**Hand-over after the visit to the hire company**

The customer rents plastering equipment to contractors who fit out flats, halls and stairwells. Plasterers are scarce, and high walls need scaffolding. They want a self-driving wall plastering robot that one operator can run from the side away from the wall.

**Work**
- Working height is 5.4 m, in strips at least 0.8 m wide, with coats of 5 to 20 mm.
- The tool must carry 25 kg of mortar and press it on with 295 N.
- Mortar comes from their own pumps at up to 60 L/min and 10 bar. The hose connection is G1.

**Getting there**
- It goes through rough openings 1.2 m wide and 2.1 m high, and onto hoists 1.4 m long. Maximum mass is 1,100 kg. It is also craned between floors.
- It climbs 8° ramps and crosses 15 mm thresholds under its own power. Between strips it should not have to back away from the wall and turn.
- Floors are up to 40 mm out of level across the machine. It must stand plumb on them.

**Supply and surroundings**
- It moves between walls without a mains cable. The onboard supply is 48 V, as in the rest of their fleet, charged from a 230 V, 16 A socket.
- There is wet mortar, dust and hose water. The electrics need IP54. Crews must be able to clean out everything that mortar runs through.
- If power fails or someone hits the stop, everything stays where it is. It needs a CE mark.

**Business**
- 100 machines a year, at no more than €60,000 each ex works.
- We would build it as a normal machinery maker does: our own machining, sheet, welding, paint and assembly, with outside suppliers for castings, forgings, extrusions, mouldings, rubber, electronics and drives.

The designer's answer:

**What the wall asks of the machine**

The pressing force sets the worst load case: 295 N at 5.4 m gives 1.6 kN m of overturning moment, away from the wall. The machine must also shrink below 2.1 m to reach the next room. So I need a tall, stiff mast that folds, on a base that rolls for travel and stands firm for work.

Speed follows from the pump. A strip 0.88 m wide and 20 mm thick uses 60 L/min at 57 mm/s. At 5 mm it would need 227 mm/s.

**A mast that folds into a doorway**

A one-piece mast cannot pass the opening, and bolting sections together on site costs the time that the robot should save. A telescope remains.

The head needs 5,320 mm of travel. With two moving frames at the height limit, uprights could be about 2,020 mm long. Keeping 390 mm of frame overlap and 270 mm at the carriage, they give 2 × 1,630 + 1,750 = 5,010 mm, which is too short. Three frames do it with 1,690 mm uprights: 3 × 1,300 + 1,420 = 5,320 mm.

Each stage runs on two size 25 profile rails with four blocks. At full height, pressing puts 295 N × 3.84 m / 0.258 m = 4.4 kN on each pair of frame 1's blocks, or 2.2 kN a block against a 26.5 kN rating.

The moving uprights are 6061 extrusions, 70 mm square with 10 mm walls that hold the rail threads. A steel tube of equal weight would have walls of about 4 mm, too little for M6 threads once a seat is milled into them. Two fins beside the blocks double the section's inertia, from 1.5 to about 3.1 million mm⁴. The fixed mast does not ride on the ropes, so it is welded from 80 mm steel tube.

**One winch for four stages**

A screw and motor on every stage would give free control of each, but needs four drives and cables that climb with them. The price aim decides for one winch. Two 5 mm ropes run side by side from a grooved drum, over seven sheaves, to the carriage. The carriage rises first. Steel dogs on each stage then pick up the frames one after another through rubber buffers, so the mast stands no higher than needed.

The pull is estimated at 2.8 kN, still to be measured. The gearmotor gives 259 N m / 0.0625 m = 4.1 kN and 218 mm/s. Either rope holds 13.6 kN. A load pin in the first sheave stops the lift above 3.5 kN, or when the ropes go slack.

**Moving along the wall, then standing still**

Two driven wheels with castors must turn away from the wall for each strip. Mecanum wheels could go sideways, but their small rollers suit neither grit nor thresholds. I choose four driven wheels that each steer ±120°.

With a quarter of 980 kg on each wheel:

| Axis | Needed | Available |
|---|---|---|
| Wheel, 8° ramp, 2 % rolling drag | 38 N m | 57 N m |
| Wheel, 15 mm threshold | 127 N m | 150 N m peak |
| Steering on the spot, friction 0.7 on a 25 mm arm | 42 N m | 69 N m |
| Jack, one taking its whole side while pressing at 5.4 m | 9.6 × 0.53 + 1.6 / 0.85 = 7.0 kN | 8 kN |

Tyres would let the mast sway, so four servo jacks carry the work. They extend 85 mm below their floor position. With the centre of mass taken midway between the axles, the weight resists overturning with 9.6 kN × 0.39 m = 3.7 kN m, against 1.6 kN m.

**Setting the coat thickness**

Driving the whole robot to the millimetre is hopeless on a gritty floor. Instead the fixed mast slides 100 mm on the deck, moved by a 20 × 5 ball screw with 1,440 N. A rod at the mast's top slides in a guide on the cabinet and steadies it sideways.

**The head**

A 5 mm stainless forming plate presses the coat, and a spring strip below smooths it. Both are 880 mm wide. Rubber dams close the ends.

- **Tilt:** pressing needs 295 N × 70 mm = 21 N m. Mortar and an estimated 30 kg of head add 54 N m if they hang 100 mm in front of the pivot, 75 N m in all. The 1,500 N actuator gives 118 N m at its shortest lever, 79 mm. Its screw locks itself.
- **Yaw:** the full force at one end of the plate needs 295 N × 0.44 m = 130 N m. The trim motor's 9 N m on a 4 mm eccentric, 76 mm from the pivot, gives 171 N m.

**Even mortar that can be scraped out**

A plain trough with one inlet feeds its near outlets best. An acetal manifold halves the flow three times instead, so all eight outlets lie equally far from the feed. Its channels go right through the plate and open when the cover comes off.

The G1 inlet leads to a gate valve with replaceable seats, then to a 38 × 2 stainless pipe. At 60 L/min the mortar moves at 1.1 m/s there. The hose to the head is clamped to frame 2, which travels 2,600 mm, so each of its two loops takes about half the lift. The head's cable hangs likewise on the other side.

**Making 100 a year**

Dies for a pressed or moulded cabinet would not pay at this volume. Covers are 2 mm sheet, laser-cut and folded. Structural parts are laser-cut plate and sawn tube, welded in jigs. Welding distorts, so seats for rails and blocks are milled afterwards. The frame uprights use about 1 km of one extrusion a year, enough to carry a simple die. Drives, rails, bearings, sensors and controls are bought.

**Power and stopping**

A 48 V, 80 Ah battery sits low behind its own door; a charger higher up serves the 230 V inlet. Seven two-axis drives serve wheels, steering, jacks, slide and yaw; an eighth runs the lift. They hang on a bulkhead that also shields them from the mast side. The stop circuit drops two contactors, and spring brakes close.

**Assembly and service**

The welded chassis gets its wheels, then slide rails and the fixed mast. Steering motors and jacks follow, then frames, carriage and head in turn. The pipe and valve go in before the cabinet frame, which comes down over them with its wired bulkhead. Doors and panels come last. Doors open onto the electrics, and the manifold is cleaned with the head in place.

**Check against the brief**

| Target | Verdict |
|---|---|
| 5.4 m | Met with the jacks extended 30 mm: the pressing edge alone reaches 5.40 m without them, but the smoothing strip only 5.37 m |
| 0.8 m strip | Met: 880 mm |
| 5 to 20 mm coat | To be tested: the mast may bend by more than the thinnest coat, so the slide must correct it from the head's laser receivers; that control is still to be worked out |
| 25 kg, 295 N | Met by the drives; mast bending of about 8 mm is an estimate to be tested |
| 60 L/min | Lift speed suits it at 20 mm; at 5 mm the lift uses only 58 L/min, so the pump is turned down. Pressure loss in the line to be tested |
| G1, 10 bar | Thread met; sealing to be tested |
| 1.2 × 1.4 × 2.1 m | Met: about 1.02 × 1.18 × 1.90 m with receiver, controls and aerials |
| 1,100 kg | Met: 980 kg |
| Crane | Eyes suffice on a spreader: two alone would carry 490 kg each, rated 700 kg. Frame and bolts to be load-tested |
| 8° ramp | Met with the head raised; the rear jack pads touch at just under 10° |
| 15 mm threshold | Met on calculated peak torque with all four wheels loaded; uneven loading, as said below, and grip on wet floors to be tested |
| 40 mm out of level | Met: 85 mm of jack travel, of which 30 + 40 = 70 mm are used at full height |
| Sideways travel | Met: the wheels steer ±120°, and 90° is needed |
| Self-driving, one operator away from the wall | Controls and hose inlet met: they are on the face opposite the head. Self-driving isn't shown; its software is still to be written and tested |
| 48 V; 230 V, 16 A | Met: 48 V battery for moving without a cable; the charger takes 2,000 W / 230 V = 8.7 A plus losses |
| IP54 | To be tested with gaskets and vent mats, which aren't drawn yet. The mains hatch is 152 mm wide and ends 2 mm from the obstacle sensor; at 136 mm it would leave 18 mm open. A rubber valve in the battery tray's 20 mm drain lets water out and keeps dust from coming in |
| Cleaning | To be tested: manifold and valve open, but the bent pipe and the hose can only be flushed. A sponge ball driven by water must wipe both and leave at the hose's opened head end; its way through valve and bends is to be tested |
| Holding, CE | Missed until a failure at the lift drum is caught, as said below. Brakes or self-locking screws on all powered axes; to be tested. The CE mark also takes a risk assessment and a technical file, both still due |
| €60,000 | Not costed; one winch, bought drives and tool-free sheet serve it, but a priced parts list must come before release |

Some points stay open. About 0.3 m under a ceiling and 0.1 m above the floor are finished by hand. Under high ceilings that takes a mobile platform with guard rails: can the customer live with that? The answer isn't in yet. Both ropes share one drum, shaft and gearbox, and no separate arrester catches a failure there. That one bars release. If the shaft broke, the ropes would pull the drum upward, so two steel stops on the winch's cheeks catch its flanges after 2 mm. They don't keep it from turning: before release the drum itself needs an overspeed brake. Its trip speed above the lift's 218 mm/s, its torque above 2.8 kN × 0.0625 m = 175 N m, its catching distance and its place are still to be worked out, and the model lacks it. The wheels have no springs, so a hollow can unload one, and two may then carry nearly everything. On the ramp each of those would need up to 2 × 38 = 76 N m, above the rated 57 N m. At a 15 mm threshold one would need 2 × 127 = 254 N m, above the 150 N m peak unless the other pushes. Before release I must work out whether and how long the drives manage that, or let one axle rock. Opening the manifold means undoing 24 nuts.

design.py (build123d, millimetres) builds the pieces and their assembly, and ends with product, the parts list, where each made piece names the folder of its shop programs. Its other words: bodies: what moves as one, the first standing still; joins: how the copies of a body hold; joints: a tree, each at 0 in the pose drawn; stops: copies that meet at the end of a range; loops: pins that close a linkage; couples: gears, screws, belts and cables; rolls: how it runs on the floor; cables: drawn only; order: each copy with the way it comes from, and how far; show: about six seconds of the product at work; along: threaded on before the wire is fixed; carries: the load of its use; yearly: how many are made in a year; spec: the ratings, loads, sizes and flows of such a product; drives: what moves each axis; tools: tool points with their payload. Part 1 of 6:

FILE: design.py
"""Wall plastering robot, High version: 5.4 m working height.

Four steered wheels carry a deck that four jacks level. A mast slides toward the wall on it; two ropes lift three
nested frames and the carriage, whose head feeds, presses and scrapes the mortar.
x runs along the wall, y from the operator's face to the wall, z up from the floor.
"""
import math

from build123d import *


# ---------------------------------------------------------------- bought: slewing bearing 55 x 120 x 15
SLEW_D = 55  # bore
SLEW_OD = 120  # outer diameter
SLEW_B = 15  # width
SLEW_PITCH = 85  # rollers' circle
SLEW_ROLLER = 6.0  # roller diameter, about
SLEW_N = 8  # holes in each ring
SLEW_PCI = 65  # inner ring's holes' circle
SLEW_TH = 5  # inner ring's thread, right through
SLEW_PCO = 105  # outer ring's holes' circle
SLEW_HOLE = 5.5  # outer ring's screw hole
SLEW_HEAD = 9.5  # counterbore diameter
SLEW_SINK = 5.4  # counterbore depth

# ---------------------------------------------------------------- bought: flanged bearing unit UCF206
UCF_A = 108  # side of the flange
UCF_W = 80  # hub diameter at the flange
UCF_E = 83  # bolt spacing
UCF_HOLE = 12  # bolt hole
UCF_G = 14  # flange thickness
UCF_HUB = 31  # height of the housing
UCF_I = 18  # height of the bearing's middle
UCF_BORE = 30  # shaft diameter
UCF_SEAT = 62  # ball seat of the insert
UCF_B = 38.1  # inner ring's length
UCF_SHORT = 15.9  # inner ring from the middle to its short end
UCF_BO = 19  # insert's outer ring width
UCF_RIM = 39.7  # inner ring's outside
UCF_GRUB = 6  # two grub screws, 120 degrees apart
UCF_KEY = 3  # hexagon key for them
UCF_END = 5  # grub screws from the long end

# ---------------------------------------------------------------- bought: 22 mm push button
BUTTON_BEZEL = 29.5  # bezel diameter
BUTTON_BEZEL_H = 11  # bezel height
BUTTON_THREAD = 22  # barrel thread, major diameter
BUTTON_BUTTON = 22.5  # button diameter
BUTTON_RAISE = 0  # button's top above the bezel
BUTTON_TRAVEL = 4  # button travel
BUTTON_PANEL = 2  # panel thickness for which the nut is drawn
BUTTON_BLOCKS = [-10, 10]  # x of each contact block's middle
BUTTON_BLOCK_L = 40  # contact block length, along y
BUTTON_DEPTH = 52  # depth behind the panel's front

# ---------------------------------------------------------------- bought: 22 mm emergency stop
ESTOP_D = 22  # threaded body in the hole
ESTOP_COLLAR = 29.5  # collar diameter
ESTOP_COLLAR_H = 11  # collar height
ESTOP_HEAD = 40  # mushroom head diameter
ESTOP_HEAD_H = 19  # head height
ESTOP_RISE = 39  # head's top above the panel, without a key
ESTOP_TRAVEL = 5  # travel to the latch
ESTOP_KEY_D = 0  # lock barrel in the head, 0 for twist release
ESTOP_PANEL = 2  # panel thickness that it is drawn for
ESTOP_MAX_PANEL = 5  # thickest panel
ESTOP_NUT = 29  # fixing ring diameter
ESTOP_NUT_H = 6  # fixing ring height
ESTOP_DEEP = 47  # depth behind the panel's front, without solder tabs
ESTOP_BLOCK_W = 10  # width of one contact block
ESTOP_BLOCK_L = 38  # length of the contact blocks
ESTOP_BLOCKS = 2  # contact blocks side by side
ESTOP_SCREW = 5.5  # head of a terminal screw, turned from behind (0: solder tabs)
ESTOP_TERM_W = 0  # solder tab's width (0: screw terminals)
ESTOP_TERM_T = 0  # solder tab's thickness
ESTOP_TERM_L = 0  # solder tab's length

# ---------------------------------------------------------------- bought: 22 mm selector
SELECTOR_REACH = 14  # handle's length from the axis to its pointer end
SELECTOR_BEZEL = 30  # bezel diameter
SELECTOR_RIM = 9  # bezel height above the panel
SELECTOR_FACE = 23  # diameter of the turning part in the bezel
SELECTOR_TALL = 25  # highest point above the panel
SELECTOR_DRAWN = 45  # pointer as drawn, left of upright
SELECTOR_PANEL = 2  # panel thickness that the nut is drawn for
SELECTOR_BLOCKS = 1  # contact blocks: one in the middle, or two left and right of it
SELECTOR_DEPTH = 45  # depth behind the panel's front, without wires

# ---------------------------------------------------------------- bought: 22 mm key switch
KEYLOCK_BEZEL = 30  # bezel diameter
KEYLOCK_RIM = 9  # bezel height above the panel
KEYLOCK_FACE = 19  # diameter of the turning part in the bezel
KEYLOCK_TALL = 42  # highest point above the panel
KEYLOCK_DRAWN = 45  # pointer as drawn, left of upright
KEYLOCK_PANEL = 2  # panel thickness that the nut is drawn for
KEYLOCK_BLOCKS = 2  # contact blocks, side by side
KEYLOCK_DEPTH = 45  # depth behind the panel's front, without wires

# ---------------------------------------------------------------- cabinet outside
HALF = 450  # half the width
SKIN = 2  # sheet of panels, doors and skirts
INNER = HALF - SKIN
SKIRT_Z0, SKIRT_Z1 = 40, 345
SKIRT_SCREW_Z, SKIRT_LOW_SCREW_Z, SKIRT_SCREW_X = 323, 63, 357
SKIRT_SCREW_YS = (285, 566, 847)
SKIRT_LIP = 16  # stiffening lip
SIDE_DEEP, EAR_DEEP, EAR_Z, EAR_FOOT_Z = 790, 950, 1510, 1450  # the side panel and its ear beside the mast
SIDE_LIP = 12  # the side panel's return on the face
HOOD_Z, SHOULDER_Z, HOOD_SLOPE = 1690, 1745, 38
HOOD_RUN = (SHOULDER_Z - HOOD_Z) / math.tan(math.radians(HOOD_SLOPE))
HOOD_DEEP, NOTCH_LOW, NOTCH_HIGH = 200, 290, 322  # shoulders, and half the notch between them
VENT_Y, VENT_Z0, VENT_Z1 = 200, 594, 828  # black air inlet at the left corner
GAP = 3  # round each door
DOOR_DEEP, PIVOT_IN = 20, 10  # door trays turn on pins inside their corners
DOOR_X = 435
DOOR_RAIL, DOOR_RAIL_ZS = (25, 12), (833, 1336, 1658)  # flat bars between the doors: depth, height; undersides
BASE_Z = 350  # top of the cabinet's base strips
DOORS = {  # left, right, bottom, top, side of the pivots
    "Control door": (-DOOR_X, DOOR_X, 1351, 1655, -1),
    "Left door": (-DOOR_X, -GAP / 2, 848, 1333, -1),
    "Right door": (GAP / 2, DOOR_X, 848, 1333, 1),
    "Mains door": (-413, -178, 353, 830, 1),
    "Battery door": (-132, 132, 80, 552, -1),
}
LATCHES = {  # spindle x and z, turn of the cam from +x about y
    "Control door": (397, 1490, 90),
    "Left door": (-38, 1085, 0),
    "Mains door": (-363, 594, 180),
    "Battery door": (107, 420, 0),
}
LATCH_FACE, LATCH_SCREWS, CAM_REACH = (24, 82), 100, 26
SCREEN_AT, SCREEN_FRAME, SCREEN_GLASS, SCREEN_VIEW = (-208, 1507), (424, 276), (404, 256), (346, 196)  # 15.6 inch
SCREEN_OUT = 8
SCREEN_CUT, SCREEN_SCREWS = (380, 226), (400, 244)
STYLUS_X, STYLUS_Z, STYLUS = 22, 1470, (10, 130)  # the screen's pen: its lower end; diameter and length
CONTROL_XS, CONTROL_ZS, CONTROL_HOLE = (74, 146, 218), (1608, 1535), 22.3  # 22 mm controls, IEC 60947
CONTROLS = dict(zip(("Start", "Reset", "Stop", "Selector", "Key", "Speed"), [(x, z) for z in CONTROL_ZS for x in CONTROL_XS]))
TAG_DROP = 68
REMOTE_AT, REMOTE_SIZE = (368, 1585), (144, 76)
RECESS = (-330, -234, 469, 717)  # breaker recess in the mains door
RECESS_DEEP = 30
BREAKER_AT, SOCKET_AT, PUMP_PLUG_AT = (-282, 645), (-268, 552), (-282, 500)
PANEL_X0, PANEL_SCREW_ZS = 135, (370, 470, 810)  # fixed panel at the lower right
METER_AT, METER_SIZE = (292, 776), (118, 78)
HATCH, HINGE_SIZE, KNOB_AT = (256, 408, 350, 530), (84, 38), (332, 370)  # the hatch ends 2 short of the obstacle sensor
HATCH_OPEN = 168
SONAR = (410, 446, 351, 498)  # obstacle sensor in the right corner
BEAM_Y, BEAM_Z, BEAM_HALF = 130, 1725, 260  # top beam
BRACKET_X = 180
EYE_X, EYE_Y = 350, 150
AERIAL_AT, WHIP_AT, DOME_AT = (-422, 96), (398, 96), (352, 98)
AERIAL_LEAN = 10
SIDE_LAMP_AT = (335, 1644)
SIDE_VENT_AT, SIDE_VENT = (110, 1640), (70, 5, 12)  # slots in the left side: length, width, pitch
WALL_SENSOR_Z, WALL_SENSOR, WALL_SENSOR_SCREWS = 1410, (30, 130, 70), 90  # under each ear
RECEIVER_Y, RECEIVER_Z0, RECEIVER_Z1, RECEIVER_OUT = 900, 510, 820, 120  # laser receiver on the left side

# ---------------------------------------------------------------- cabinet frame
TUBE, TUBE_WALL = 40, 5  # the wall takes M5 threads
POST_X = INNER - TUBE / 2
POST_YS = (45, 290, 768)  # middles
TOP_RAIL_Z = SHOULDER_Z - SKIN - TUBE
CROSS_RAILS = ((POST_YS[0], 1668), (POST_YS[1], 1668), (POST_YS[1], 825))  # y and z of their middles
SIDE_SCREW_ZS = (420, 900, 1300, 1600)
BASE_BOLT_YS = [y + s * 36 for y in POST_YS for s in (-1, 1)][1:]  # close to each post
BULKHEAD_Y, BULKHEAD_T = POST_YS[1] + TUBE / 2, 4  # carries the electrics
BULKHEAD_SCREW_ZS = (480, 980, 1480)
PIPE_SLOT, SLOT_Z, COVER_SCREWS = 40, 674, [(x, z) for x in (-30, 30) for z in (300, 470, 640)]
ROOF_SCREW_X = 250
STRIKE_T = DOOR_RAIL[0] - DOOR_DEEP

# ---------------------------------------------------------------- chassis
DECK_T, DECK_Z, DECK_END = 15, 272, 986
DECK_UNDER = DECK_Z - DECK_T
SILL_H, SILL_WALL, SILL_R = 70, 8, 12  # the side sills take the M8 bolts that carry the robot on a crane
SILL_TOP = DECK_Z + SILL_H
BAY_HALF, BAY_DEEP, BAY_FLOOR, BAY_LINTEL = 135, 308, 77, 555  # battery bay
BAY_POST_X, BAY_POST_Z = BAY_HALF + TUBE / 2, (45, 832)
SLOT_HALF, SLOT_Y = 194, 463  # the mast hangs in this slot
CROSS_BEAM_Y, CROSS_BEAM_H = 440, 120
NICHE_Y, NICHE_T = 82, 3
BATTERY = (220, 242, 455)
BATTERY_Y, BATTERY_SCREW_X = 41, 90
TRAY_T, DRAIN_D, DRAIN_Y = 4, 20, 370
SCANNER_AT, SCANNER, SCANNER_SCREWS, SCANNER_PLUG = (405, 943), (80, 95), 64, (-13, 0)  # under the deck at each corner on the wall side
SCAN_Y0, SCAN_ZS = 800, (160, 200)  # its window in the skirt

# ---------------------------------------------------------------- wheel modules and jacks
WHEEL_ATS = ((260, 210), (305, 755))  # front and rear, on the right; both skirts clear a 10 degree ramp
CORNERS = [(sx, rear) for rear in (0, 1) for sx in (-1, 1)]
WHEEL_D, WHEEL_W, RIM_D = 200, 70, 170
AXLE_Z = WHEEL_D / 2
HUB_D, HUB_FLANGE_D, HUB_SEAT, HUB_PCD = 130, 158, 20, 145
NECK_D, CHEEK_X, FORK_T, FORK_Z, CHEEK_HALF = 70, 42, 12, 208, 60
CHEEK_FACED, CHEEK_FACE_Z, CHEEK_NOTCH = 0.5, 50, (24, 22)  # milled off each cheek after welding, up to this height; way for the plugs
DRIVE_SCREWS = [(y, z) for y in (-47, 47) for z in (-18, 18)]
SLEW_Z, SLEW_TURN = DECK_UNDER - SLEW_B, 180 / SLEW_N
MODULE, GEAR_TEETH, PINION_TEETH, BACKLASH, GEAR_FACE = 2, 72, 18, 0.16, 18
GEAR_Z = FORK_Z + FORK_T
GEAR_HUB_D, CABLE_BORE, DECK_BORE, APRON_D = 77, 44, 93, 104
PINION_H, PINION_HUB_D = 32, 28
STEER_GAP = MODULE * (GEAR_TEETH + PINION_TEETH) / 2
STEER_ATS = [(x + u * STEER_GAP, y + v * STEER_GAP) for (x, y), (u, v) in zip(WHEEL_ATS, ((1, 0), (0, 1)))]
STEER_RANGE = 120
SERVO, SERVO_PILOT, SERVO_PCD, SERVO_SHAFT = 60, 50, 70, 14  # 60 mm servo flange
JACK_ATS = ((328, 88), (305, 935))  # front and rear, on the right
JACK_TUBE, JACK_ROD, JACK_SCREWS = 64, 36, 72
JACK_UP, JACK_DOWN, PAD_D = 35, 85, 60

# ---------------------------------------------------------------- size 25 profile rail
RAIL_W, RAIL_H, RAIL_WAIST, RAIL_PITCH, RAIL_SEAT = 23, 22, 16.6, 60, 13
BLOCK_H, BLOCK_W, BLOCK_L, BLOCK_HOLES = 40, 48, 84, 35
SEAT, SEAT_W = 1.5, 26  # milled seat; the rail lies against its left flank
SEAT_X = (SEAT_W - RAIL_W) / 2

# ---------------------------------------------------------------- mast slide
SLIDE, SLIDE_RAIL_X, SLIDE_BLOCK_YS = 100, 235, (492, 738)
SLIDE_Y0, SLIDE_Y1 = SLIDE_BLOCK_YS[0] - BLOCK_L / 2, SLIDE_BLOCK_YS[1] + BLOCK_L / 2 + SLIDE
SLIDE_Z = DECK_Z - SEAT
SADDLE_Z, SADDLE_T, SADDLE_X = SLIDE_Z + BLOCK_H - SEAT, 15, 266
EAR_SCREW_Z = SADDLE_Z + (SADDLE_T + SEAT) / 2
STOP_D, STOP_H = 24, 28
SCREW_X, SCREW_Z, SCREW_LEAD, SCREW_THREAD = -365, 312, 5, 215  # 20 x 5 ball screw
SLIDE_BRACKET_YS, NUT_Y, NUT_PLATE_T = (467, 552), 618, 15
NUT_D, NUT_PCD, NUT_ANGLES, NUT_PLATE_SCREWS = 36, 47, (45, 90, 135, 225, 270, 315), (285, 308)  # DIN 69051 nut
LINK_Z, LINK_D, LINK_Y0 = 1708, 20, 62  # rod that steadies the mast's top

# ---------------------------------------------------------------- mast
MAST_X, MAST_FACE, MAST_Z0, MAST_LONG = 150, 550, 66, 1690
FIXED, FRAME, FRAME_WALL = 80, 70, 10  # sections of the uprights
FIN = (10, 36)
MAST_Y = MAST_FACE + SEAT - FIXED
STAGE = FRAME + BLOCK_H
FACE_YS = [MAST_FACE + k * STAGE for k in range(4)]  # rail faces of the fixed mast and frames 1 to 3
FRAME_STROKE, CARRIAGE_STROKE = 1300, 1420
BAR_T, BAR_H, BAR_ZS, BAR_SCREWS, BAR_DOWELS, DOWEL = 25, 140, (186, 1652), 36, 72, (6, 20)  # crossbars
DOWEL_SLOT = 2
BAR_TILT = 2  # half the ropes' slope from frame to frame, so that they meet each sheave within 2.5 degrees
HEAD_BAR_ZS = (1680, 1750)  # top bar of the fixed mast
BAR_SETBACK = (FRAME - BAR_T) / 2
CAP_T, CAP_SCREWS, CAP_SCREW_Y, CAP_LIP = 6, 40, 4, (46, 38)
BUFFER_T, DOG_T, DOG_GAP, DOG_SLOT = 8, 15, 1, (26, 24)  # steel dogs land on rubber buffers, and the blocks carry no end load
TIE_ZS, GUSSET_T, GUSSET_Z = (150, 320), 12, 1650
ROPE, ROPE_PITCH = 5, 11  # two ropes side by side, of 13.6 kN each: either holds the 2.8 kN alone
SHEAVE_D, SHEAVE_RIM, SHEAVE_W, SHEAVE_BEARING = 100, 110, 26, (25, 62, 17)
KEEPER, KEEPER_PCD = (8, 80), 121  # pins 1.5 off the rim keep slack ropes in their grooves
FIRST_SHEAVE, SHEAVE_CHEEK_Z = (524, 1615), (1560, 1735)  # it lies in the drum's plane
GROOVE_FLARE = 20
SPACER_L = BAR_SETBACK + (BLOCK_H - SHEAVE_BEARING[2]) / 2
DRUM_Y, DRUM_Z = 394, 450  # the flanges clear the bulkhead by 5 with the slide drawn back
DRUM_D, DRUM_L, DRUM_FLANGE, DRUM_RIM, DRUM_HUB = 120, 212, 150, 8, 18
DRUM_LEAD, DRUM_GROOVE, DRUM_RELIEF = 5.5, (2.1, 1.5), 9  # a 90 degree groove for each rope: floor and depth; run-outs
DRUM_SHAFT, DRUM_SHAFT_X, KEY, KEY_XS = 30, (-195, 250), (8, 7, 63), (0, 205)  # DIN 6885 keys
WINCH_X, WINCH_T, WINCH_PILOT, WINCH_PCD = 135, 15, 110, 145
DRUM_STOP_T, DRUM_PLAY = 30, 2  # stops over the drum's flanges
GUIDE_Z, CLAMP_SPACER, CLAMP_PLATE, HOSE, CONDUIT = 1706, 19, 3, 44, 20  # hose and conduit are clamped to frame 2
HOSE_CLAMP_AT, ARM_T, ARM_SCREWS = (-360, 490), 8, [(y, z) for y in (-20, 20) for z in (1664, 1704)]  # outboard and behind the lane of the head's feed
CLAMPS = {-1: ("Hose clamp", HOSE, 86, 66, 33), 1: ("Conduit clamp", CONDUIT, 50, 33, 18)}  # DIN 3015-1: bore, length, screws' distance, a half's height

# ---------------------------------------------------------------- carriage and head
CARRIAGE_Y, CARRIAGE_T, CARRIAGE_Z = FACE_YS[3] + BLOCK_H, 15, (50, 357)
LUG_W, LUG_T, LUG_SCREWS, ANCHOR_Z = 70, 20, 44, 100
ANCHOR_D, ANCHOR_ROOT, ANCHOR_L = 40, 26, 33  # bobbin for the ropes' ferruled eyes
YAW_Y, YOKE_HALF, YOKE_T, YOKE_DEEP, YOKE_ZS = 966, 125, 10, 36, (72, 324)
FOOT_T, FOOT_REACH = 15, 42  # the yoke's foot carries the head, and yields at 8.8 kN
PIN_D, BUSH_D, BUSH_FLANGE, PIN_DIMPLE = 16, 20, 2, 2
RIB_X = YOKE_HALF + 1.5 * YOKE_T + BUSH_FLANGE + 0.6  # the head's ribs, with end play for two weldments
YAW_RANGE, TRIM_X, THROW, ECCENTRIC_D, TRIM_LUG_Z, TRIM_LUG_SCREWS = 2, -80, 4, 24, 292, 52
TRIM, TRIM_PILOT, TRIM_PCD, TRIM_SHAFT, TRIM_SLOT = 40, 26, 44, 10, 8  # 40 mm gearmotor
JOURNAL_D, JOURNAL_L, CRANK_L, TRIM_KEY = 20, 16.5, 21.5, (3, 1.4)  # the eccentric; width and depth of its DIN 6885 keyway
TILT_Y, TILT_Z, LEAN, TILT_RANGE = 1049, 135, 15, 30  # the plate is parked leaning back
HEAD_HALF, PLATE_T, PLATE_Y, PLATE_Z0, PLATE_Z1, PLATE_LIP = 440, 5, 65, -70, 190, 52  # about the tilt axis
ROOT_ZS = (-60, 19)  # ribs and tilt levers stand on the plate from its fold up to the manifold
OUTLET, OUTLET_PITCH, OUTLETS, OUTLET_Z = (64, 12), 108, 8, 42
CHANNELS, CHANNEL_WALL = (16, 20, 26, 30), 8  # widths from the outlets back to the feed; each halves the flow of the next
MANIFOLD_T, MANIFOLD_HALF, MANIFOLD_Z, PORT_Z, PORT_EAR = 25, 436, (23, 168), 205, 37  # above the ribs, so that the cover comes off on site
TRIM_RELIEF = (80, 104, 8)  # in the manifold's top edge, for the trim drive at full lean and yaw: floor, mouth, depth
LOW_STUD_Z, STUD_EAR = 24, 10  # a stud in an ear under each pair of outlets keeps the lower wall on its gaskets
GASKET, GASKET_GAP, COVER_T, STUD_L = 3, 2.5, 4, 40  # the gaskets, free and squeezed
SCRAPER_BAR, SCRAPER_BAR_Y, SCRAPER_TIP, SCRAPER_PITCH = 25, 14, 58, 140
HEAD_CHEEK_T, DAM_T, DAM_SCREWS = 5, 4, ((45, -10), (45, 165))
DAM_LEAN = 10  # the plate plasters at this lean, where the dams' edges run along the wall
ACTUATOR_X, ACTUATOR_Z, ACTUATOR_L, LEVER_T, EYE = 55, 308, 180, 6, 20
HEAD_SENSORS = {"Mortar camera": (260,), "Head receiver": (-380, 380)}
SENSOR_Z, SENSOR_SCREWS = 160, 60

# ---------------------------------------------------------------- mortar line
INLET_Z, PIPE, PIPE_WALL, PIPE_BEND = 670, 38, 2, 76
RISER_Y, RISER_Z, FEED_X, PIPE_END_Y, PIPE_STAY_Z = 370, 1680, -232, 486, 1380
VALVE_HALF, VALVE_T, VALVE_Z, VALVE_SCREWS = 58, 30, (575, 775), 52
GATE_ROOM, GATE_PLAY, GATE_DROP, GATE_Z, BORE = 20, 0.15, 45, (624, 752), 32
VALVE_COVER_T, SOCKET, PORT_D = 12, (40, 20), 33.25  # the socket is tapped G1, ISO 228
ROD_D, ROD_X, ROD_Z, ROD_SCREW_ZS = 18, 43, (573, 810), (630, 706)
SEAL_RING, SEAT_POCKET, SEAT_RING_T, SLEEVE_D = (46, 3), (52, 6.2), 4, 12  # an O-ring behind each seat presses it on the gate
SPINDLE, SPINDLE_THREAD, SPINDLE_COLLAR, SPINDLE_Z, HANDLE_Z, HANDLE = 12, 60, 18, (705, 822), 812, (6, 60)
BRIDGE_T, BRIDGE_SCREWS = 10, [(x, VALVE_T / 2) for x in (-22, 22)]
SPINDLE_PLAY = 0.7

# ---------------------------------------------------------------- electrics on the bulkhead
UNITS = {  # width, height, depth; places (x, z)
    "Servo drive": ((56, 170, 120), [(x, 1000) for x in (-365, -295, -225, -155, 225, 295, 365)]),
    "Lift drive": ((96, 170, 120), [(125, 1000)]),
    "Bus block": ((110, 90, 120), [(-20, 960)]),
    "Contactor": ((60, 70, 70), [(-70, 1200), (30, 1200)]),
    "Converter": ((130, 90, 60), [(150, 1200)]),
    "Safety relay": ((110, 100, 110), [(-165, 1200)]),
    "Fuse block": ((120, 80, 60), [(-290, 1200)]),
    "Controller": ((240, 150, 70), [(-250, 1470)]),
    "Radio": ((80, 110, 36), [(205, 1470)]),
    "Head terminals": ((130, 50, 90), [(230, 1600)]),
    "Charger": ((120, 240, 76), [(-200, 600)]),
}
UNIT_TAB, UNIT_FOOT = 9, 4  # from a unit's end to its screw; thickness of the tab
BOARD_AT, BOARD, BOARD_HOLES, STANDOFF = (30, 1470), (160, 100, 1.6), (150, 90), 10
BOARD_SCREWS = [(u * BOARD_HOLES[0] / 2, v * BOARD_HOLES[1] / 2) for u in (-1, 0, 1) for v in (-1, 1)]
BOARD_PLUGS = {  # place along the edge; lower or upper edge
    "supply": (-59, -1), "bus": (-41, -1), "level": (-19, -1), "pump": (15, -1), "obstacle": (34, -1), "limit": (56, -1),
    "panel": (-48, 1), "lamp": (-16, 1), "head": (26, 1), "fan": (57, 1),
}
LIFT_WAY, HEAD_WAY, LAMP_WAY, WAY_D, WAY_BORE = (340, 872), (375, 1600), (-385, 1600), 36, 28  # grommets in the bulkhead
LOW_WAY_X, LOW_WAY_ZS = 385, (378, 422)
BULKHEAD_WAYS = (LIFT_WAY, HEAD_WAY, LAMP_WAY, *[(s * LOW_WAY_X, z) for s in (-1, 1) for z in LOW_WAY_ZS])
BULKHEAD_EARTHS, FRAME_EARTH_X = ((210, 600), (210, 640)), 210  # earth screws; the stud on the lower cross rail
FAN_AT, FAN, FAN_HOLES = (330, 1500), 120, 105
LEVEL_AT, LEVEL_SCREWS = (0, 365), 70  # inclinometer on the deck
LIMIT_Y, LIMIT_Z, LIMIT_SCREWS = 565, 1346, 30  # upper limit switch of the lift

X, Y, Z = Vector(1, 0, 0), Vector(0, 1, 0), Vector(0, 0, 1)
CUT = Mode.SUBTRACT
LOW = (Align.CENTER, Align.CENTER, Align.MIN)
CLEAR = {3: 3.4, 4: 4.5, 5: 5.5, 6: 6.6, 8: 9, 10: 11, 12: 13.5, 16: 17.5}  # ISO 273 clearance holes
PITCH = {3: 0.5, 4: 0.7, 5: 0.8, 6: 1, 8: 1.25, 10: 1.5, 12: 1.75, 16: 2, 20: 2.5}


# ================================================================ features
def at(point, z=Z, x=None):
    """A place at the point, with its z and x along these directions."""
    return Location(Plane(Vector(point), x_dir=x, z_dir=z))


def block(x0, x1, y0, y1, z0, z1, mode=Mode.ADD):
    with Locations(((x0 + x1) / 2, (y0 + y1) / 2, (z0 + z1) / 2)):
        Box(abs(x1 - x0), abs(y1 - y0), abs(z1 - z0), mode=mode)


def boss(points, along, d, length, mode=Mode.ADD):
    with Locations(*[at(p, along) for p in points]):
        Cylinder(d / 2, length, align=LOW, mode=mode)


def holes(points, along, d, depth):
    boss(points, along, d, depth, CUT)


def blind_holes(points, along, d, depth):
    """With the point that a drill leaves."""
    holes(points, along, d, depth)
    with Locations(*[at(Vector(p) + along * depth, along) for p in points]):
        Cone(d / 2, 0, 0.3 * d, align=LOW, mode=CUT)


def circle_of(pcd, angles):
    return [(pcd / 2 * math.cos(math.radians(a)), pcd / 2 * math.sin(math.radians(a))) for a in angles]


def square_of(a, b=None):
    return [(u * a / 2, v * (b or a) / 2) for u in (-1, 1) for v in (-1, 1)]


def row(count, pitch, middle=0):
    return [middle + (k - (count - 1) / 2) * pitch for k in range(count)]


def outline(points, plane=Plane.XY):
    """A sketch through the points; a third number rounds that corner."""
    with BuildSketch() as sketch:
        with BuildLine():
            Polyline(*[p[:2] for p in points], close=True)
        make_face()
        for p in points:
            if len(p) > 2 and p[2]:
                fillet(sketch.vertices().sort_by_distance((p[0], p[1], 0))[0], p[2])
    return plane * sketch.sketch


def rounded(x0, x1, y0, y1, r, plane=Plane.XY):
    return outline([(x0, y0, r), (x1, y0, r), (x1, y1, r), (x0, y1, r)], plane)


def turned(points):
    """Half a section (radius, z), to revolve about z."""
    return outline(points, Plane.XZ)


def folded(points, t, plane):
    """The section of sheet t thick along these points of its middle, bent at an inner radius of t."""
    line = [Vector(p) for p in points]
    ways = [(b - a).normalized() for a, b in zip(line, line[1:])]
    sides = {1: [], -1: []}
    for point, before, after in zip(line, [ways[0], *ways], [*ways, ways[-1]]):
        mitre, turn = Z.cross(before + after) / (1 + before.dot(after)), before.cross(after).Z
        for side, edge in sides.items():
            corner = point + mitre * side * t / 2
            edge.append((corner.X, corner.Y, 0 if abs(turn) < 1e-6 else t if turn * side > 0 else 2 * t))
    return outline(sides[1] + sides[-1][::-1], plane)


def flange(start, end, out, up, height, t=SKIN, outer=None):
    """Folds a flange toward up on the sheet's edge from start to end, which lies on the outer face, one outer radius (2 t as a rule) short of the corner."""
    plane = Plane(Vector(start), x_dir=out, z_dir=out.cross(up))
    run = Vector(end) - Vector(start)
    extrude(bend_section(height, t, outer or 2 * t, plane), amount=run.length, dir=run.normalized())


def bend_section(height, t, outer, plane):
    with BuildSketch() as sketch:
        with BuildLine():
            RadiusArc((0, 0), (outer, outer), -outer)
            Polyline((outer, outer), (outer, height), (outer - t, height), (outer - t, outer))
            RadiusArc((outer - t, outer), (0, t), outer - t)
            Line((0, t), (0, 0))
        make_face()
    return plane * sketch.sketch


def box_tube(w, h, wall, plane=Plane.XY, r=None):
    """The section of a hollow bar."""
    r = r or 2 * wall
    with BuildSketch() as sketch:
        RectangleRounded(w, h, r)
        RectangleRounded(w - 2 * wall, h - 2 * wall, r - wall, mode=CUT)
    return plane * sketch.sketch


def teeth(count):
    """The section of a 20 degree involute gear, with a tooth on +x."""
    pitch_r = MODULE * count / 2
    base, root, tip = pitch_r * math.cos(math.radians(20)), pitch_r - 1.25 * MODULE, pitch_r + MODULE
    involute = lambda r: math.sqrt((r / base) ** 2 - 1) - math.acos(base / r)
    half = lambda r: (math.pi * MODULE / 2 - BACKLASH) / (2 * pitch_r) + involute(pitch_r) - involute(max(r, base))
    spot = lambda r, a: (r * math.cos(a), r * math.sin(a))
    foot, step = max(base, root), 2 * math.pi / count
    with BuildSketch() as sketch:
        with BuildLine():
            for a in [k * step for k in range(count)]:
                for side in (-1, 1):
                    ThreePointArc(*[spot(r, a + side * half(r)) for r in (foot, pitch_r, tip)])
                    if foot > root:
                        Line(spot(root, a + side * half(root)), spot(foot, a + side * half(foot)))
                Line(spot(tip, a - half(tip)), spot(tip, a + half(tip)))
                Line(spot(root, a + half(root)), spot(root, a + step - half(root)))
        make_face()
    return sketch.sketch


def rail_holes(length, middle):
    return row(int((length - 16) // RAIL_PITCH) + 1, RAIL_PITCH, middle)


def dog_zs(stroke):
    """Heights of a stage's two dogs: the lower rests on its buffer, the upper is one stroke from the other buffer."""
    end = BUFFER_T + DOG_T / 2
    return (MAST_Z0 + end, MAST_Z0 + MAST_LONG - stroke - end)


def block_zs(stroke):
    """Its two blocks lie between them."""
    (low, high), step = dog_zs(stroke), DOG_T / 2 + DOG_GAP + BLOCK_L / 2
    return (low + step, high - step)


def stage_screws(stroke):
    """Places (x, z) of the screws for the blocks and for the dogs on one rail."""
    return [(u, z + v) for z in block_zs(stroke) for u, v in BLOCK_SCREWS], [(u, z) for z in dog_zs(stroke) for u in row(2, BLOCK_HOLES)]


def on_bar(z, offsets):
    """Places (y, z) along the end of the crossbar at this height."""
    tilt = math.radians(BAR_TILT)
    return [(v * math.sin(tilt), z + v * math.cos(tilt)) for v in offsets]


def both_sides(points):
    return [(s * x, y) for x, y in points for s in (-1, 1)]


SERVO_HOLES = circle_of(SERVO_PCD, range(45, 360, 90))
TRIM_HOLES = circle_of(TRIM_PCD, range(45, 360, 90))
WINCH_HOLES = circle_of(WINCH_PCD, range(45, 360, 90))
SLEW_IN, SLEW_OUT = (circle_of(pcd, [SLEW_TURN * (2 * k + 1) for k in range(SLEW_N)]) for pcd in (SLEW_PCI, SLEW_PCO))
HUB_HOLES = circle_of(HUB_PCD, range(30, 360, 60))
BLOCK_SCREWS = square_of(BLOCK_HOLES)
MAST_RAIL_ZS = rail_holes(MAST_LONG, MAST_LONG / 2)
SLIDE_RAIL_YS = rail_holes(SLIDE_Y1 - SLIDE_Y0, (SLIDE_Y0 + SLIDE_Y1) / 2)
STOP_SPOTS = [(s * SLIDE_RAIL_X + SEAT_X, y) for s in (-1, 1) for y in (SLIDE_Y0 - STOP_D / 2, SLIDE_Y1 + STOP_D / 2)]
BRACKET_FEET = [(-24.5, 40), (24.5, 40)]
KEEPERS = circle_of(KEEPER_PCD, (45, 135))
SCANNER_FEET = [(-SCANNER_SCREWS / 2, y) for y in row(2, SCANNER_SCREWS)]


# ================================================================ chassis
def make_deck():
    """The plate that carries wheels, jacks and slide; open for the battery and for the mast."""
    post = BAY_HALF + TUBE
    right = [(post, SKIN), (INNER, SKIN), (INNER, DECK_END, 8), (SLOT_HALF, DECK_END, 8), (SLOT_HALF, SLOT_Y, 6)]
    bay = [(BAY_HALF, BAY_DEEP, 10), (BAY_HALF, SKIN + TUBE), (post, SKIN + TUBE)]
    half = bay + right
    wheels, motors, jacks = (both_sides(places) for places in (WHEEL_ATS, STEER_ATS, JACK_ATS))
    around = lambda middles, pattern: [(x + u, y + v) for x, y in middles for u, v in pattern]
    with BuildPart() as deck:
        extrude(outline(half + [(-p[0], *p[1:]) for p in half[::-1]]), amount=DECK_T, dir=Z)
        holes(wheels, Z, DECK_BORE, DECK_T)
        holes(motors, Z, SERVO_PILOT + 0.6, DECK_T)  # play, to set the backlash
        holes(jacks, Z, JACK_TUBE + 1, DECK_T)
        holes(both_sides(around([SCANNER_AT], [SCANNER_PLUG])), Z, 18, DECK_T)
        holes(around(wheels, SLEW_OUT) + around(motors, SERVO_HOLES) + both_sides(around([SCANNER_AT], SCANNER_FEET)), Z, 5, DECK_T)
        holes([(s * SLIDE_RAIL_X, y) for s in (-1, 1) for y in SLIDE_RAIL_YS], Z, 6, DECK_T)
        holes(around([LEVEL_AT], [(x, 0) for x in row(2, LEVEL_SCREWS)]), Z, 5, DECK_T)
        holes(around(jacks, square_of(JACK_SCREWS)) + STOP_SPOTS + around([(SCREW_X, y) for y in SLIDE_BRACKET_YS], BRACKET_FEET), Z, 8, DECK_T)
        with BuildSketch(Plane.XY.offset(DECK_T)):
            with Locations(*[(s * SLIDE_RAIL_X + SEAT_X, (SLIDE_Y0 + SLIDE_Y1) / 2) for s in (-1, 1)]):
                SlotCenterToCenter(SLIDE_Y1 - SLIDE_Y0 + STOP_D, SEAT_W, rotation=90)
        extrude(amount=-SEAT, mode=CUT)
    return deck.part


def make_side_sill():
    with BuildPart() as sill:
        extrude(box_tube(TUBE, SILL_H, SILL_WALL, Plane.XZ.offset(-SKIN), SILL_R), amount=DECK_END - 3 * SKIN, dir=Y)
        holes([(-TUBE / 2, y, SKIRT_SCREW_Z - DECK_Z - SILL_H / 2) for y in SKIRT_SCREW_YS], X, 5, TUBE)
        holes([(0, y, SILL_H / 2) for y in (*BASE_BOLT_YS, *row(2, 80, RECEIVER_Y))], -Z, 8, SILL_WALL)
    return sill.part


def make_front_sill():
    x0 = BAY_HALF + TUBE
    with BuildPart() as sill:
        extrude(box_tube(TUBE, SILL_H, TUBE_WALL, Plane.YZ), amount=INNER - TUBE - x0)
        holes([(SKIRT_SCREW_X - x0, -TUBE / 2, SKIRT_SCREW_Z - DECK_Z - SILL_H / 2)], Y, 5, TUBE)
    return sill.part


def make_cross_beam():
    with BuildPart() as beam:
        extrude(box_tube(TUBE, CROSS_BEAM_H, 5, Plane.YZ), amount=INNER - 8, both=True)
    return beam.part


def make_bay_post(side):
    """Beside the battery door; the right one also carries the lower panel."""
    z0, z1 = BAY_POST_Z
    with BuildPart() as post:
        extrude(box_tube(TUBE, TUBE, TUBE_WALL), amount=z1 - z0)
        holes([(0, -TUBE / 2, z - z0) for z in (SKIRT_LOW_SCREW_Z, SKIRT_SCREW_Z, *(PANEL_SCREW_ZS if side > 0 else ()))], Y, 5, TUBE_WALL)
    return post.part


def make_bay_bar():
    """Threshold and lintel of the battery door."""
    deep, high = DOOR_RAIL
    with BuildPart() as bar:
        block(-BAY_HALF, BAY_HALF, SKIN, SKIN + deep, 0, high)
        holes([(pivot_x("Battery door"), PIVOT_IN, 0)], Z, 6, high)
    return bar.part


def make_battery_tray():
    t, y0, y1 = TRAY_T, SKIN + TUBE, CROSS_BEAM_Y - TUBE / 2
    x, top = BAY_HALF + t * 2.5, DECK_UNDER - BAY_FLOOR
    with BuildPart() as tray:
        extrude(folded([(-x, top), (-x, -t / 2), (x, -t / 2), (x, top)], t, Plane.XZ.offset(-y0)), amount=y1 - y0, dir=Y)
        holes([(x, BATTERY_Y + 11, 0) for x in row(2, 2 * BATTERY_SCREW_X)], -Z, CLEAR[8], t)
        holes([(0, DRAIN_Y, 0)], -Z, DRAIN_D, t)  # drain
    return tray.part


def make_tray_end():
    """Closes the battery's well under the cross beam; origin on the tray's floor."""
    x, top = BAY_HALF + 2 * TRAY_T, DECK_UNDER - CROSS_BEAM_H + 23 - BAY_FLOOR
    with BuildPart() as end:
        extrude(outline([(-x, 0, TRAY_T + 1), (x, 0, TRAY_T + 1), (x, top), (-x, top)], Plane.XZ), amount=TRAY_T, dir=-Y)
    return end.part


def make_inlet_niche():
    """Black recess round the mortar valve; origin on the inlet's axis, on the back wall's face."""
    t, z0, z1 = NICHE_T, BAY_LINTEL + DOOR_RAIL[1] - NICHE_T - INLET_Z, BAY_POST_Z[1] - 2 * NICHE_T - INLET_Z
    x, z = BAY_HALF - 2 * t, z0 + 2 * t
    with BuildPart() as niche:
        block(-x, x, 0, t, z, z1)
        for s in (-1, 1):
            flange((s * x, t, z + 1), (s * x, t, z1 - 1), X * s, -Y, NICHE_Y + t - 14, t)
        flange((1 - x, t, z1), (x - 1, t, z1), Z, -Y, NICHE_Y + t - 14, t)
        flange((1 - x, t, z), (x - 1, t, z), -Z, -Y, NICHE_Y + t - SKIN - DOOR_RAIL[0], t)
        holes([(0, 0, 0)], Y, PIPE + 2, t)
        holes([(u, 0, v) for u, v in square_of(VALVE_SCREWS)], Y, CLEAR[6], t)
    return niche.part


def make_strike(length):
    """A door shuts against its front, and the latch's cam turns behind it."""
    with BuildPart() as strike:
        extrude(rounded(0, length, -20, 20, 0, Plane.XZ), amount=STRIKE_T, dir=Y)
    return strike.part


# ================================================================ wheel module
def make_fork_plate():
    with BuildPart() as plate:
        extrude(rounded(-92, 92, -CHEEK_HALF - 8, CHEEK_HALF + 8, 30), amount=FORK_T)
        with BuildSketch():
            Circle(CABLE_BORE / 2)
            SlotOverall(160, 12)  # cable way under the gear
        extrude(amount=FORK_T, mode=CUT)
        holes(SLEW_IN, Z, CLEAR[5], FORK_T)
    return plate.part


def make_fork_cheek():
    """The drive's neck goes up into the slot, and its flange over the milled face; origin on the axle."""
    top, low, neck, (wide, deep) = FORK_Z - AXLE_Z, -34, NECK_D + 0.6, CHEEK_NOTCH
    right = [(CHEEK_HALF, low, 8), (CHEEK_HALF, top), (wide / 2, top), (wide / 2, top - deep, 8)]
    with BuildPart() as cheek:
        extrude(outline(right + [(-p[0], *p[1:]) for p in right[::-1]], Plane.YZ), amount=FORK_T)
        with BuildSketch(Plane.YZ):
            with Locations((0, (NECK_D - neck) / 2 - 30)):
                SlotCenterToCenter(60, neck, rotation=90)
        extrude(amount=FORK_T, mode=CUT)
        block(FORK_T - CHEEK_FACED, FORK_T, -CHEEK_HALF, CHEEK_HALF, low, CHEEK_FACE_Z, CUT)
        holes([(0, y, z) for y, z in DRIVE_SCREWS], X, 6, FORK_T)
    return cheek.part


def make_cable_apron():
    """Closes a steering bore round its two leads; the slit lets their plugs through"""
    with BuildPart() as apron:
        with BuildSketch():
            Circle(APRON_D / 2)
            Circle(7, mode=CUT)
            Rectangle(1, 36, mode=CUT)
        extrude(amount=SKIN)
    return apron.part


def make_steering_gear():
    hub, bore, spigot = SLEW_Z - GEAR_Z, CABLE_BORE / 2, SLEW_D / 2 - 0.015
    with BuildPart() as gear:
        extrude(teeth(GEAR_TEETH), amount=GEAR_FACE, dir=Z)
        revolve(turned([(0, 0), (GEAR_HUB_D / 2, 0), (GEAR_HUB_D / 2, hub), (spigot, hub), (spigot, hub + 3.5), (spigot - 0.5, hub + 4), (0, hub + 4)]), Axis.Z)
        revolve(turned([(0, 0), (bore + 1, 0), (bore, 1), (bore, hub + 3), (bore + 1, hub + 4), (0, hub + 4)]), Axis.Z, mode=CUT)
        holes(SLEW_IN, Z, CLEAR[5], hub)
    return gear.part


def make_pinion():
    bore = SERVO_SHAFT / 2
    with BuildPart() as pinion:
        extrude(teeth(PINION_TEETH), amount=GEAR_FACE, dir=Z)
        boss([(0, 0, 0)], Z, PINION_HUB_D, PINION_H)
        revolve(turned([(0, 0), (bore, 0), (bore, PINION_H - 0.5), (bore + 0.5, PINION_H), (0, PINION_H)]), Axis.Z, mode=CUT)
        block(0, bore + 2.3, -2.5, 2.5, 0, PINION_H, CUT)  # DIN 6885 keyway
        holes([(0, 0, PINION_H - 7)], -X, 5, PINION_HUB_D)
    return pinion.part


def make_rim():
    """Origin in the wheel's middle, the axle along z; the tyre is pressed on."""
    r, w, bore, room = RIM_D / 2, WHEEL_W / 2, HUB_D / 2, HUB_FLANGE_D / 2 + 1
    with BuildPart() as rim:
        revolve(turned([(bore, -w), (r - 1, -w), (r, 1 - w), (r, w - 1), (r - 1, w), (room, w), (room, HUB_SEAT), (bore + 1, HUB_SEAT), (bore, HUB_SEAT - 1)]), Axis.Z)
        holes([(u, v, HUB_SEAT) for u, v in HUB_HOLES], -Z, 6, 17)
    return rim.part


# ================================================================ mast slide
def make_slide_bracket():
    """Angle that carries the slide motor, and again the screw's bearing unit."""
    t, high, axis = 10, 74, SCREW_Z - DECK_Z
    with BuildPart() as bracket:
        extrude(outline([(0, 0), (60, 0), (60, t), (t, t), (t, high), (0, high)], Plane.YZ), amount=35, both=True)
        holes([(0, 0, axis)], Y, SERVO_PILOT, t)
        holes([(u, 0, axis + v) for u, v in SERVO_HOLES], Y, 5, t)
        holes(BRACKET_FEET, Z, CLEAR[8], t)
    return bracket.part


def make_nut_plate():
    """Joins the ball nut to the left saddle; origin on the screw's axis."""
    reach, z = -SADDLE_X - 6 - SCREW_X, EAR_SCREW_Z - SCREW_Z
    with BuildPart() as plate:
        extrude(outline([(-32, -33, 8), (32, -33, 8), (reach, -8, 4), (reach, 22, 4), (32, 33, 8), (-32, 33, 8)], Plane.XZ), amount=NUT_PLATE_T, dir=Y)
        holes([(0, 0, 0)], Y, NUT_D + 0.5, NUT_PLATE_T)
        holes([(u, 0, v) for u, v in circle_of(NUT_PCD, NUT_ANGLES)], Y, 6, NUT_PLATE_T)
        holes([(-x - SCREW_X, 0, z) for x in NUT_PLATE_SCREWS], Y, CLEAR[6], NUT_PLATE_T)
    return plate.part


def make_slide_stop():
    r = STOP_D / 2
    with BuildPart() as stop:
        revolve(turned([(4.5, 0), (r, 0), (r, STOP_H - 1), (r - 1, STOP_H), (4.5, STOP_H)]), Axis.Z)
    return stop.part


def make_link_rod():
    r, long = LINK_D / 2 - 0.02, FACE_YS[0] - BAR_SETBACK - BAR_T - LINK_Y0
    with BuildPart() as rod:
        revolve(turned([(0, 0), (r - 1, 0), (r, 1), (r, long - 1), (r - 1, long), (0, long)]), Axis.Z)
        holes([(0, 0, 0)], Z, 8, 22)
    return rod.part


# ================================================================ fixed mast
def make_mast_upright():
    face = FIXED / 2 - SEAT
    with BuildPart() as upright:
        extrude(box_tube(FIXED, FIXED, FRAME_WALL, r=12), amount=MAST_LONG)
        block(-RAIL_W / 2, SEAT_W - RAIL_W / 2, face, FIXED / 2, 0, MAST_LONG, CUT)
        holes([(0, face, z) for z in MAST_RAIL_ZS], -Y, 6, FRAME_WALL)
        for z, way in ((0, Z), (MAST_LONG, -Z)):
            holes([(x, face - CAP_SCREW_Y, z) for x in row(2, CAP_SCREWS)], way, 5, 15)
    return upright.part


def make_mast_tie():
    with BuildPart() as tie:
        extrude(box_tube(50, 100, 6, Plane.YZ), amount=MAST_X - FIXED / 2, both=True)
        holes([(0, 0, -50)], Z, 10, 6)  # vent and drain
    return tie.part


def make_mast_head():
    """Top bar of the fixed mast; it takes the link rod and the first sheave's cheek. Heights from the floor."""
    x = MAST_X - FIXED / 2
    with BuildPart() as bar:
        block(-x, x, -BAR_T / 2, BAR_T / 2, *HEAD_BAR_ZS)
        holes([(0, -BAR_T / 2, LINK_Z)], Y, CLEAR[8], BAR_T)
    return bar.part


def make_sheave_cheek():
    """Forks round the mast's top bar from below; origin on the first sheave's axis."""
    y, z = FIRST_SHEAVE
    (z0, z1), half, root = (v - z for v in SHEAVE_CHEEK_Z), SHEAVE_RIM / 2, HEAD_BAR_ZS[0] - z
    y0, y1 = row(2, BAR_T + 0.2, MAST_FACE - FRAME / 2 - y)
    with BuildPart() as cheek:
        extrude(outline([(-half, z0, 30), (half, z0, 30), (half, z1, 10), (y1, z1), (y1, root), (y0, root), (y0, z1), (-half, z1, 10)], Plane.YZ), amount=BAR_T)
        holes([(0, 0, 0)], X, SHEAVE_BEARING[0], BAR_T)
        holes([(0, u, v) for u, v in KEEPERS], X, KEEPER[0], BAR_T)
    return cheek.part


def make_saddle(side):
    """Rides on two blocks of the slide. The left one has their shoulder, and an ear for the nut plate; on the right they float by 1."""
    x0, y0, y1, tip = MAST_X + FIXED / 2, SLIDE_BLOCK_YS[0] - 40, SLIDE_BLOCK_YS[1] + 48, NUT_PLATE_SCREWS[1] + 12
    ear = [(SADDLE_X, NUT_Y - 70, 8), (tip, NUT_Y - 30, 8), (tip, NUT_Y), (SADDLE_X, NUT_Y)] * (side < 0)
    with BuildPart() as saddle:
        extrude(outline([(side * p[0], *p[1:]) for p in [(x0, y0), (SADDLE_X, y0, 8), *ear, (SADDLE_X, y1, 8), (x0, y1)]]), amount=SADDLE_T, dir=Z)
        block(side * saddle_shoulder(side), side * tip, y0, y1, 0, SEAT, CUT)
        holes([(side * SLIDE_RAIL_X + u, y + v, 0) for y in SLIDE_BLOCK_YS for u, v in BLOCK_SCREWS], Z, CLEAR[6], SADDLE_T)
        if ear:
            holes([(-x, NUT_Y, EAR_SCREW_Z - SADDLE_Z) for x in NUT_PLATE_SCREWS], -Y, 6, 16)
    return saddle.part


def saddle_shoulder(side):
    return SLIDE_RAIL_X - BLOCK_W / 2 - (side > 0)


def make_gusset():
    """Stiffens a mast upright toward the wall; the right one also carries the limit switch."""
    long, high = SLIDE_BLOCK_YS[1] + 40 - MAST_Y, GUSSET_Z - SADDLE_Z - SADDLE_T
    with BuildPart() as gusset:
        extrude(outline([(16, 0), (long, 0), (long, 30, 8), (FIXED - 16, high, 8), (16, high, 8)], Plane.YZ), amount=GUSSET_T / 2, both=True)
        holes([(-GUSSET_T / 2, y - MAST_Y, LIMIT_Z - SADDLE_Z - SADDLE_T) for y in row(2, LIMIT_SCREWS, LIMIT_Y)], X, 4, GUSSET_T)
    return gusset.part


def make_winch_cheek(side):
    """The right one takes the gearbox, the left one the flange bearing; origin on the drum's axis."""
    back = MAST_Y - DRUM_Y
    with BuildPart() as cheek:
        extrude(outline([(-70, -76, 12), (back, -76), (back, 76), (-70, 76, 12)], Plane.YZ), amount=WINCH_T / 2, both=True)
        holes([(-WINCH_T / 2, 0, 0)], X, WINCH_PILOT + 0.4 if side > 0 else UCF_BORE + 15, WINCH_T)
        holes([(-WINCH_T / 2, u, v) for u, v in (WINCH_HOLES if side > 0 else square_of(UCF_E))], X, 8 if side > 0 else 10, WINCH_T)
    return cheek.part


def make_drum_stop():
    """Catches a flange of the drum from above and behind, if the shaft breaks and the ropes pull the drum up; origin on the drum's axis."""
    r, back, top = DRUM_FLANGE / 2 + DRUM_PLAY, MAST_Y - DRUM_Y, DRUM_FLANGE / 2 + 25
    knee, heel = r * math.tan(math.radians(22.5)), back - 15
    low = r + knee - heel  # the slope between knee and heel keeps the same play
    with BuildPart() as stopper:
        extrude(outline([(-25, r), (knee, r), (heel, low), (back, low), (back, top), (-25, top, 8)], Plane.YZ), amount=DRUM_STOP_T / 2, both=True)
    return stopper.part


DRUM_HELIX = (DRUM_RELIEF / 2, DRUM_L / 2 - DRUM_RELIEF)  # where each groove runs, from the middle

def make_drum():
    """Axis z, origin in the middle. A right-hand and a left-hand groove lead the ropes inward, 3.7 degrees off their sheave at most."""
    (floor, deep), (inner, outer) = DRUM_GROOVE, DRUM_HELIX
    bore, root, rim, end = DRUM_SHAFT / 2, DRUM_D / 2, DRUM_FLANGE / 2, DRUM_L / 2 + DRUM_RIM
    hub, relief, start = -end - DRUM_HUB, root - 0.5, -outer - DRUM_LEAD
    with BuildPart() as turn:
        with BuildLine() as helix:
            Helix(DRUM_LEAD, DRUM_LEAD, root, center=(0, 0, start))
        flank = floor / 2 + deep + 0.1
        sweep(turned([(root, start - floor / 2), (root + deep + 0.1, start - flank), (root + deep + 0.1, start + flank), (root, start + floor / 2)]), helix.line, is_frenet=True)
    with BuildPart() as barrel:
        boss([(0, 0, -outer)], Z, DRUM_D + 2 * deep, outer - inner)
        for k in range(math.ceil((outer - inner) / DRUM_LEAD) + 2):
            add(Pos(0, 0, k * DRUM_LEAD) * turn.part, mode=CUT)
        mirror(about=Plane.XY)
    with BuildPart() as drum:
        revolve(turned([(0, hub), (29, hub), (30, hub + 1), (30, -end), (rim, -end), (rim, -DRUM_L / 2), (relief, -DRUM_L / 2), (relief, DRUM_L / 2), (rim, DRUM_L / 2), (rim, end), (0, end)]), Axis.Z)
        add(barrel.part)
        revolve(turned([(0, hub), (bore, hub), (bore, end - 1), (bore + 1, end), (0, end)]), Axis.Z, mode=CUT)
        block(0, bore + 3.3, -KEY[0] / 2, KEY[0] / 2, hub, end, CUT)
        holes([(0, 0, hub + DRUM_HUB / 2)], -X, 8, 30)
        for way in (Z, -Z):
            holes([Y * (root + 6) + way * DRUM_L / 2], way, ROPE + 1, DRUM_RIM)  # each rope's swaged end sits behind its hole
    return drum.part


def make_drum_shaft():
    """Axis z, measured from the mast's middle."""
    (z0, z1), r = DRUM_SHAFT_X, DRUM_SHAFT / 2 - 0.02
    with BuildPart() as shaft:
        revolve(turned([(0, z0), (r - 1, z0), (r, z0 + 1), (r, z1 - 1), (r - 1, z1), (0, z1)]), Axis.Z)
        with BuildSketch(Plane.YZ.offset(DRUM_SHAFT / 2 - 4)):
            with Locations(*[(0, z) for z in KEY_XS]):
                SlotOverall(KEY[2] + 0.2, KEY[0], rotation=90)
        extrude(amount=5, mode=CUT)
    return shaft.part


# ================================================================ moving frames
def upright_section():
    """Outline and hollow of the extrusion, with stock for both seats."""
    half, (wide, long), hollow = FRAME / 2, FIN, FRAME / 2 - FRAME_WALL
    right = [(half - wide, -half - 0.5), (half - wide, -half - long), (half, -half - long), (half, half + SEAT)]
    return right + [(-x, y) for x, y in right[::-1]], [(-hollow, -hollow), (hollow, -hollow), (hollow, hollow), (-hollow, hollow)]


DOWEL_HOLES = [spot for z in BAR_ZS for spot in on_bar(z - MAST_Z0, [-BAR_DOWELS / 2])]
DOWEL_SLOTS = [on_bar(z - MAST_Z0, row(2, DOWEL_SLOT, BAR_DOWELS / 2)) for z in BAR_ZS]  # the centres of each one's ends


def make_frame_upright(side):
    """Extrusion: blocks and dogs between the fins, a rail in front, crossbars on the inner side. The wide holes let a key reach the screws."""
    half, wall, (rim, hollow) = FRAME / 2, FRAME_WALL, upright_section()
    rear = [(x, z - MAST_Z0) for spots in stage_screws(FRAME_STROKE) for x, z in spots]
    bars = [spot for z in BAR_ZS for spot in on_bar(z - MAST_Z0, row(4, BAR_SCREWS))]
    clamp = ARM_SCREWS if side < 0 else [(0, z) for z in row(2, CLAMPS[side][3], GUIDE_Z)]
    with BuildPart() as upright:
        extrude(outline(rim), amount=MAST_LONG, dir=Z)
        extrude(outline(hollow), amount=MAST_LONG, dir=Z, mode=CUT)
        block(-RAIL_W / 2, SEAT_W - RAIL_W / 2, half, half + SEAT, 0, MAST_LONG, CUT)
        block(FIN[0] - half, half - FIN[0], -half - 1, -half, 0, MAST_LONG, CUT)
        holes([(0, half, z) for z in MAST_RAIL_ZS], -Y, 6, wall)
        holes([(x, -half, z) for x, z in rear], Y, CLEAR[6], wall)
        holes([(x, half + SEAT, z) for x, z in rear], -Y, 10.8, wall + SEAT)
        holes([(-side * half, y, z) for y, z in bars], X * side, CLEAR[8], wall)
        holes([(-side * half, y, z) for y, z in DOWEL_HOLES], X * side, DOWEL[0], wall)
        with BuildSketch(Plane.YZ.offset(-side * half)):
            for a, b in DOWEL_SLOTS:
                SlotCenterPoint((Vector(a) + Vector(b)) / 2, b, DOWEL[0])
        extrude(amount=side * wall, mode=CUT)
        holes([(side * half, y, z) for y, z in bars], X * -side, 14, wall)
        holes([(side * half, y, z - MAST_Z0) for y, z in clamp], X * -side, 6, wall)
        for z, way in ((0, Z), (MAST_LONG, -Z)):
            holes([(x, half - CAP_SCREW_Y, z) for x in row(2, CAP_SCREWS)], way, 5, 15)
    return upright.part


def make_crossbar():
    """Its milled, dowelled ends set the frame's gauge and square it."""
    x = MAST_X - FRAME / 2
    with BuildPart() as bar:
        Box(2 * x, BAR_T, BAR_H)
        holes([(SHEAVE_D / 2, -BAR_T / 2, 0)], Y, SHEAVE_BEARING[0], BAR_T)
        holes([(SHEAVE_D / 2 + u, -BAR_T / 2, v) for u, v in KEEPERS], Y, KEEPER[0], BAR_T)
        for s in (-1, 1):
            holes([(s * x, 0, z) for z in row(4, BAR_SCREWS)], X * -s, 8, 26)
            holes([(s * x, 0, z) for z in row(2, BAR_DOWELS)], X * -s, 6, 13)
    return bar.part


def make_end_cap():
    """Closes an upright; its lip lies between the next stage's fins and carries a buffer. Origin on the rail face."""
    half, (wide, lip) = FRAME / 2, CAP_LIP
    right = [(half, -FRAME, 4), (half, SEAT + 1), (wide / 2, SEAT + 1), (wide / 2, lip, 4)]
    with BuildPart() as cap:
        extrude(outline(right + [(-p[0], *p[1:]) for p in right[::-1]]), amount=CAP_T, dir=Z)
        holes([(x, -CAP_SCREW_Y) for x in row(2, CAP_SCREWS)], Z, CLEAR[5], CAP_T)
    return cap.part


def round_the_rail(wide, high):
    """The corners of a fork that straddles the rail, clear of its face."""
    slot, deep = DOG_SLOT
    right = [(slot / 2, deep, 2), (slot / 2, 6), (wide / 2, 6), (wide / 2, high)]
    return right + [(-p[0], *p[1:]) for p in right[::-1]]


def make_buffer():
    """Origin on the rail face."""
    with BuildPart() as buffer:
        extrude(outline(round_the_rail(*CAP_LIP)), amount=BUFFER_T, dir=Z)
    return buffer.part


def make_stop_dog():
    """Stands in line with a stage's blocks, and picks up the frame below; origin on the rail face."""
    with BuildPart() as dog:
        extrude(outline(round_the_rail(BLOCK_W, BLOCK_H)), amount=DOG_T / 2, both=True)
        holes([(x, BLOCK_H, 0) for x in row(2, BLOCK_HOLES)], -Y, 6, 14)
    return dog.part


ARM_Z = GUIDE_Z + CLAMPS[-1][4] + CLAMP_PLATE


def make_hose_arm():
    """Holds the hose clamp; origin on the outer face of frame 2's left upright, heights from the floor."""
    t, top, half, bend = ARM_T, ARM_Z + ARM_T, 30, 2.5 * ARM_T
    x, y = HOSE_CLAMP_AT[0] + MAST_X + FRAME / 2, HOSE_CLAMP_AT[1] - FACE_YS[2] + FRAME / 2
    pad = [(x - 12, y + 18, 10), (x - 44, y + 18, 6), (x - 44, y - 20, 6), (x + 50, y - 20, 10)]
    with BuildPart() as arm:
        extrude(outline([(-bend, -half), (-bend, half), (-2 * bend, half, 10), *pad, (-bend - t, -half)], Plane.XY.offset(ARM_Z)), amount=t, dir=Z)
        flange((-bend, -half, top), (-bend, half, top), X, -Z, top - ARM_SCREWS[0][1] + 16, t, bend)
        holes([(0, u, z) for u, z in ARM_SCREWS], -X, CLEAR[6], t)
        holes([(u, y, ARM_Z) for u in row(2, CLAMPS[-1][3], x)], Z, 6, t)
    return arm.part


def rope_groove(root, rim, z):
    """The section of a flared groove with a round floor, between two radii."""
    apex = root - (ROPE + 1) / 2 * (1 / math.sin(math.radians(GROOVE_FLARE)) - 1)
    mouth = (rim + 1 - apex) * math.tan(math.radians(GROOVE_FLARE))
    return turned([(apex, z, (ROPE + 1) / 2), (rim + 1, z - mouth), (rim + 1, z + mouth)])
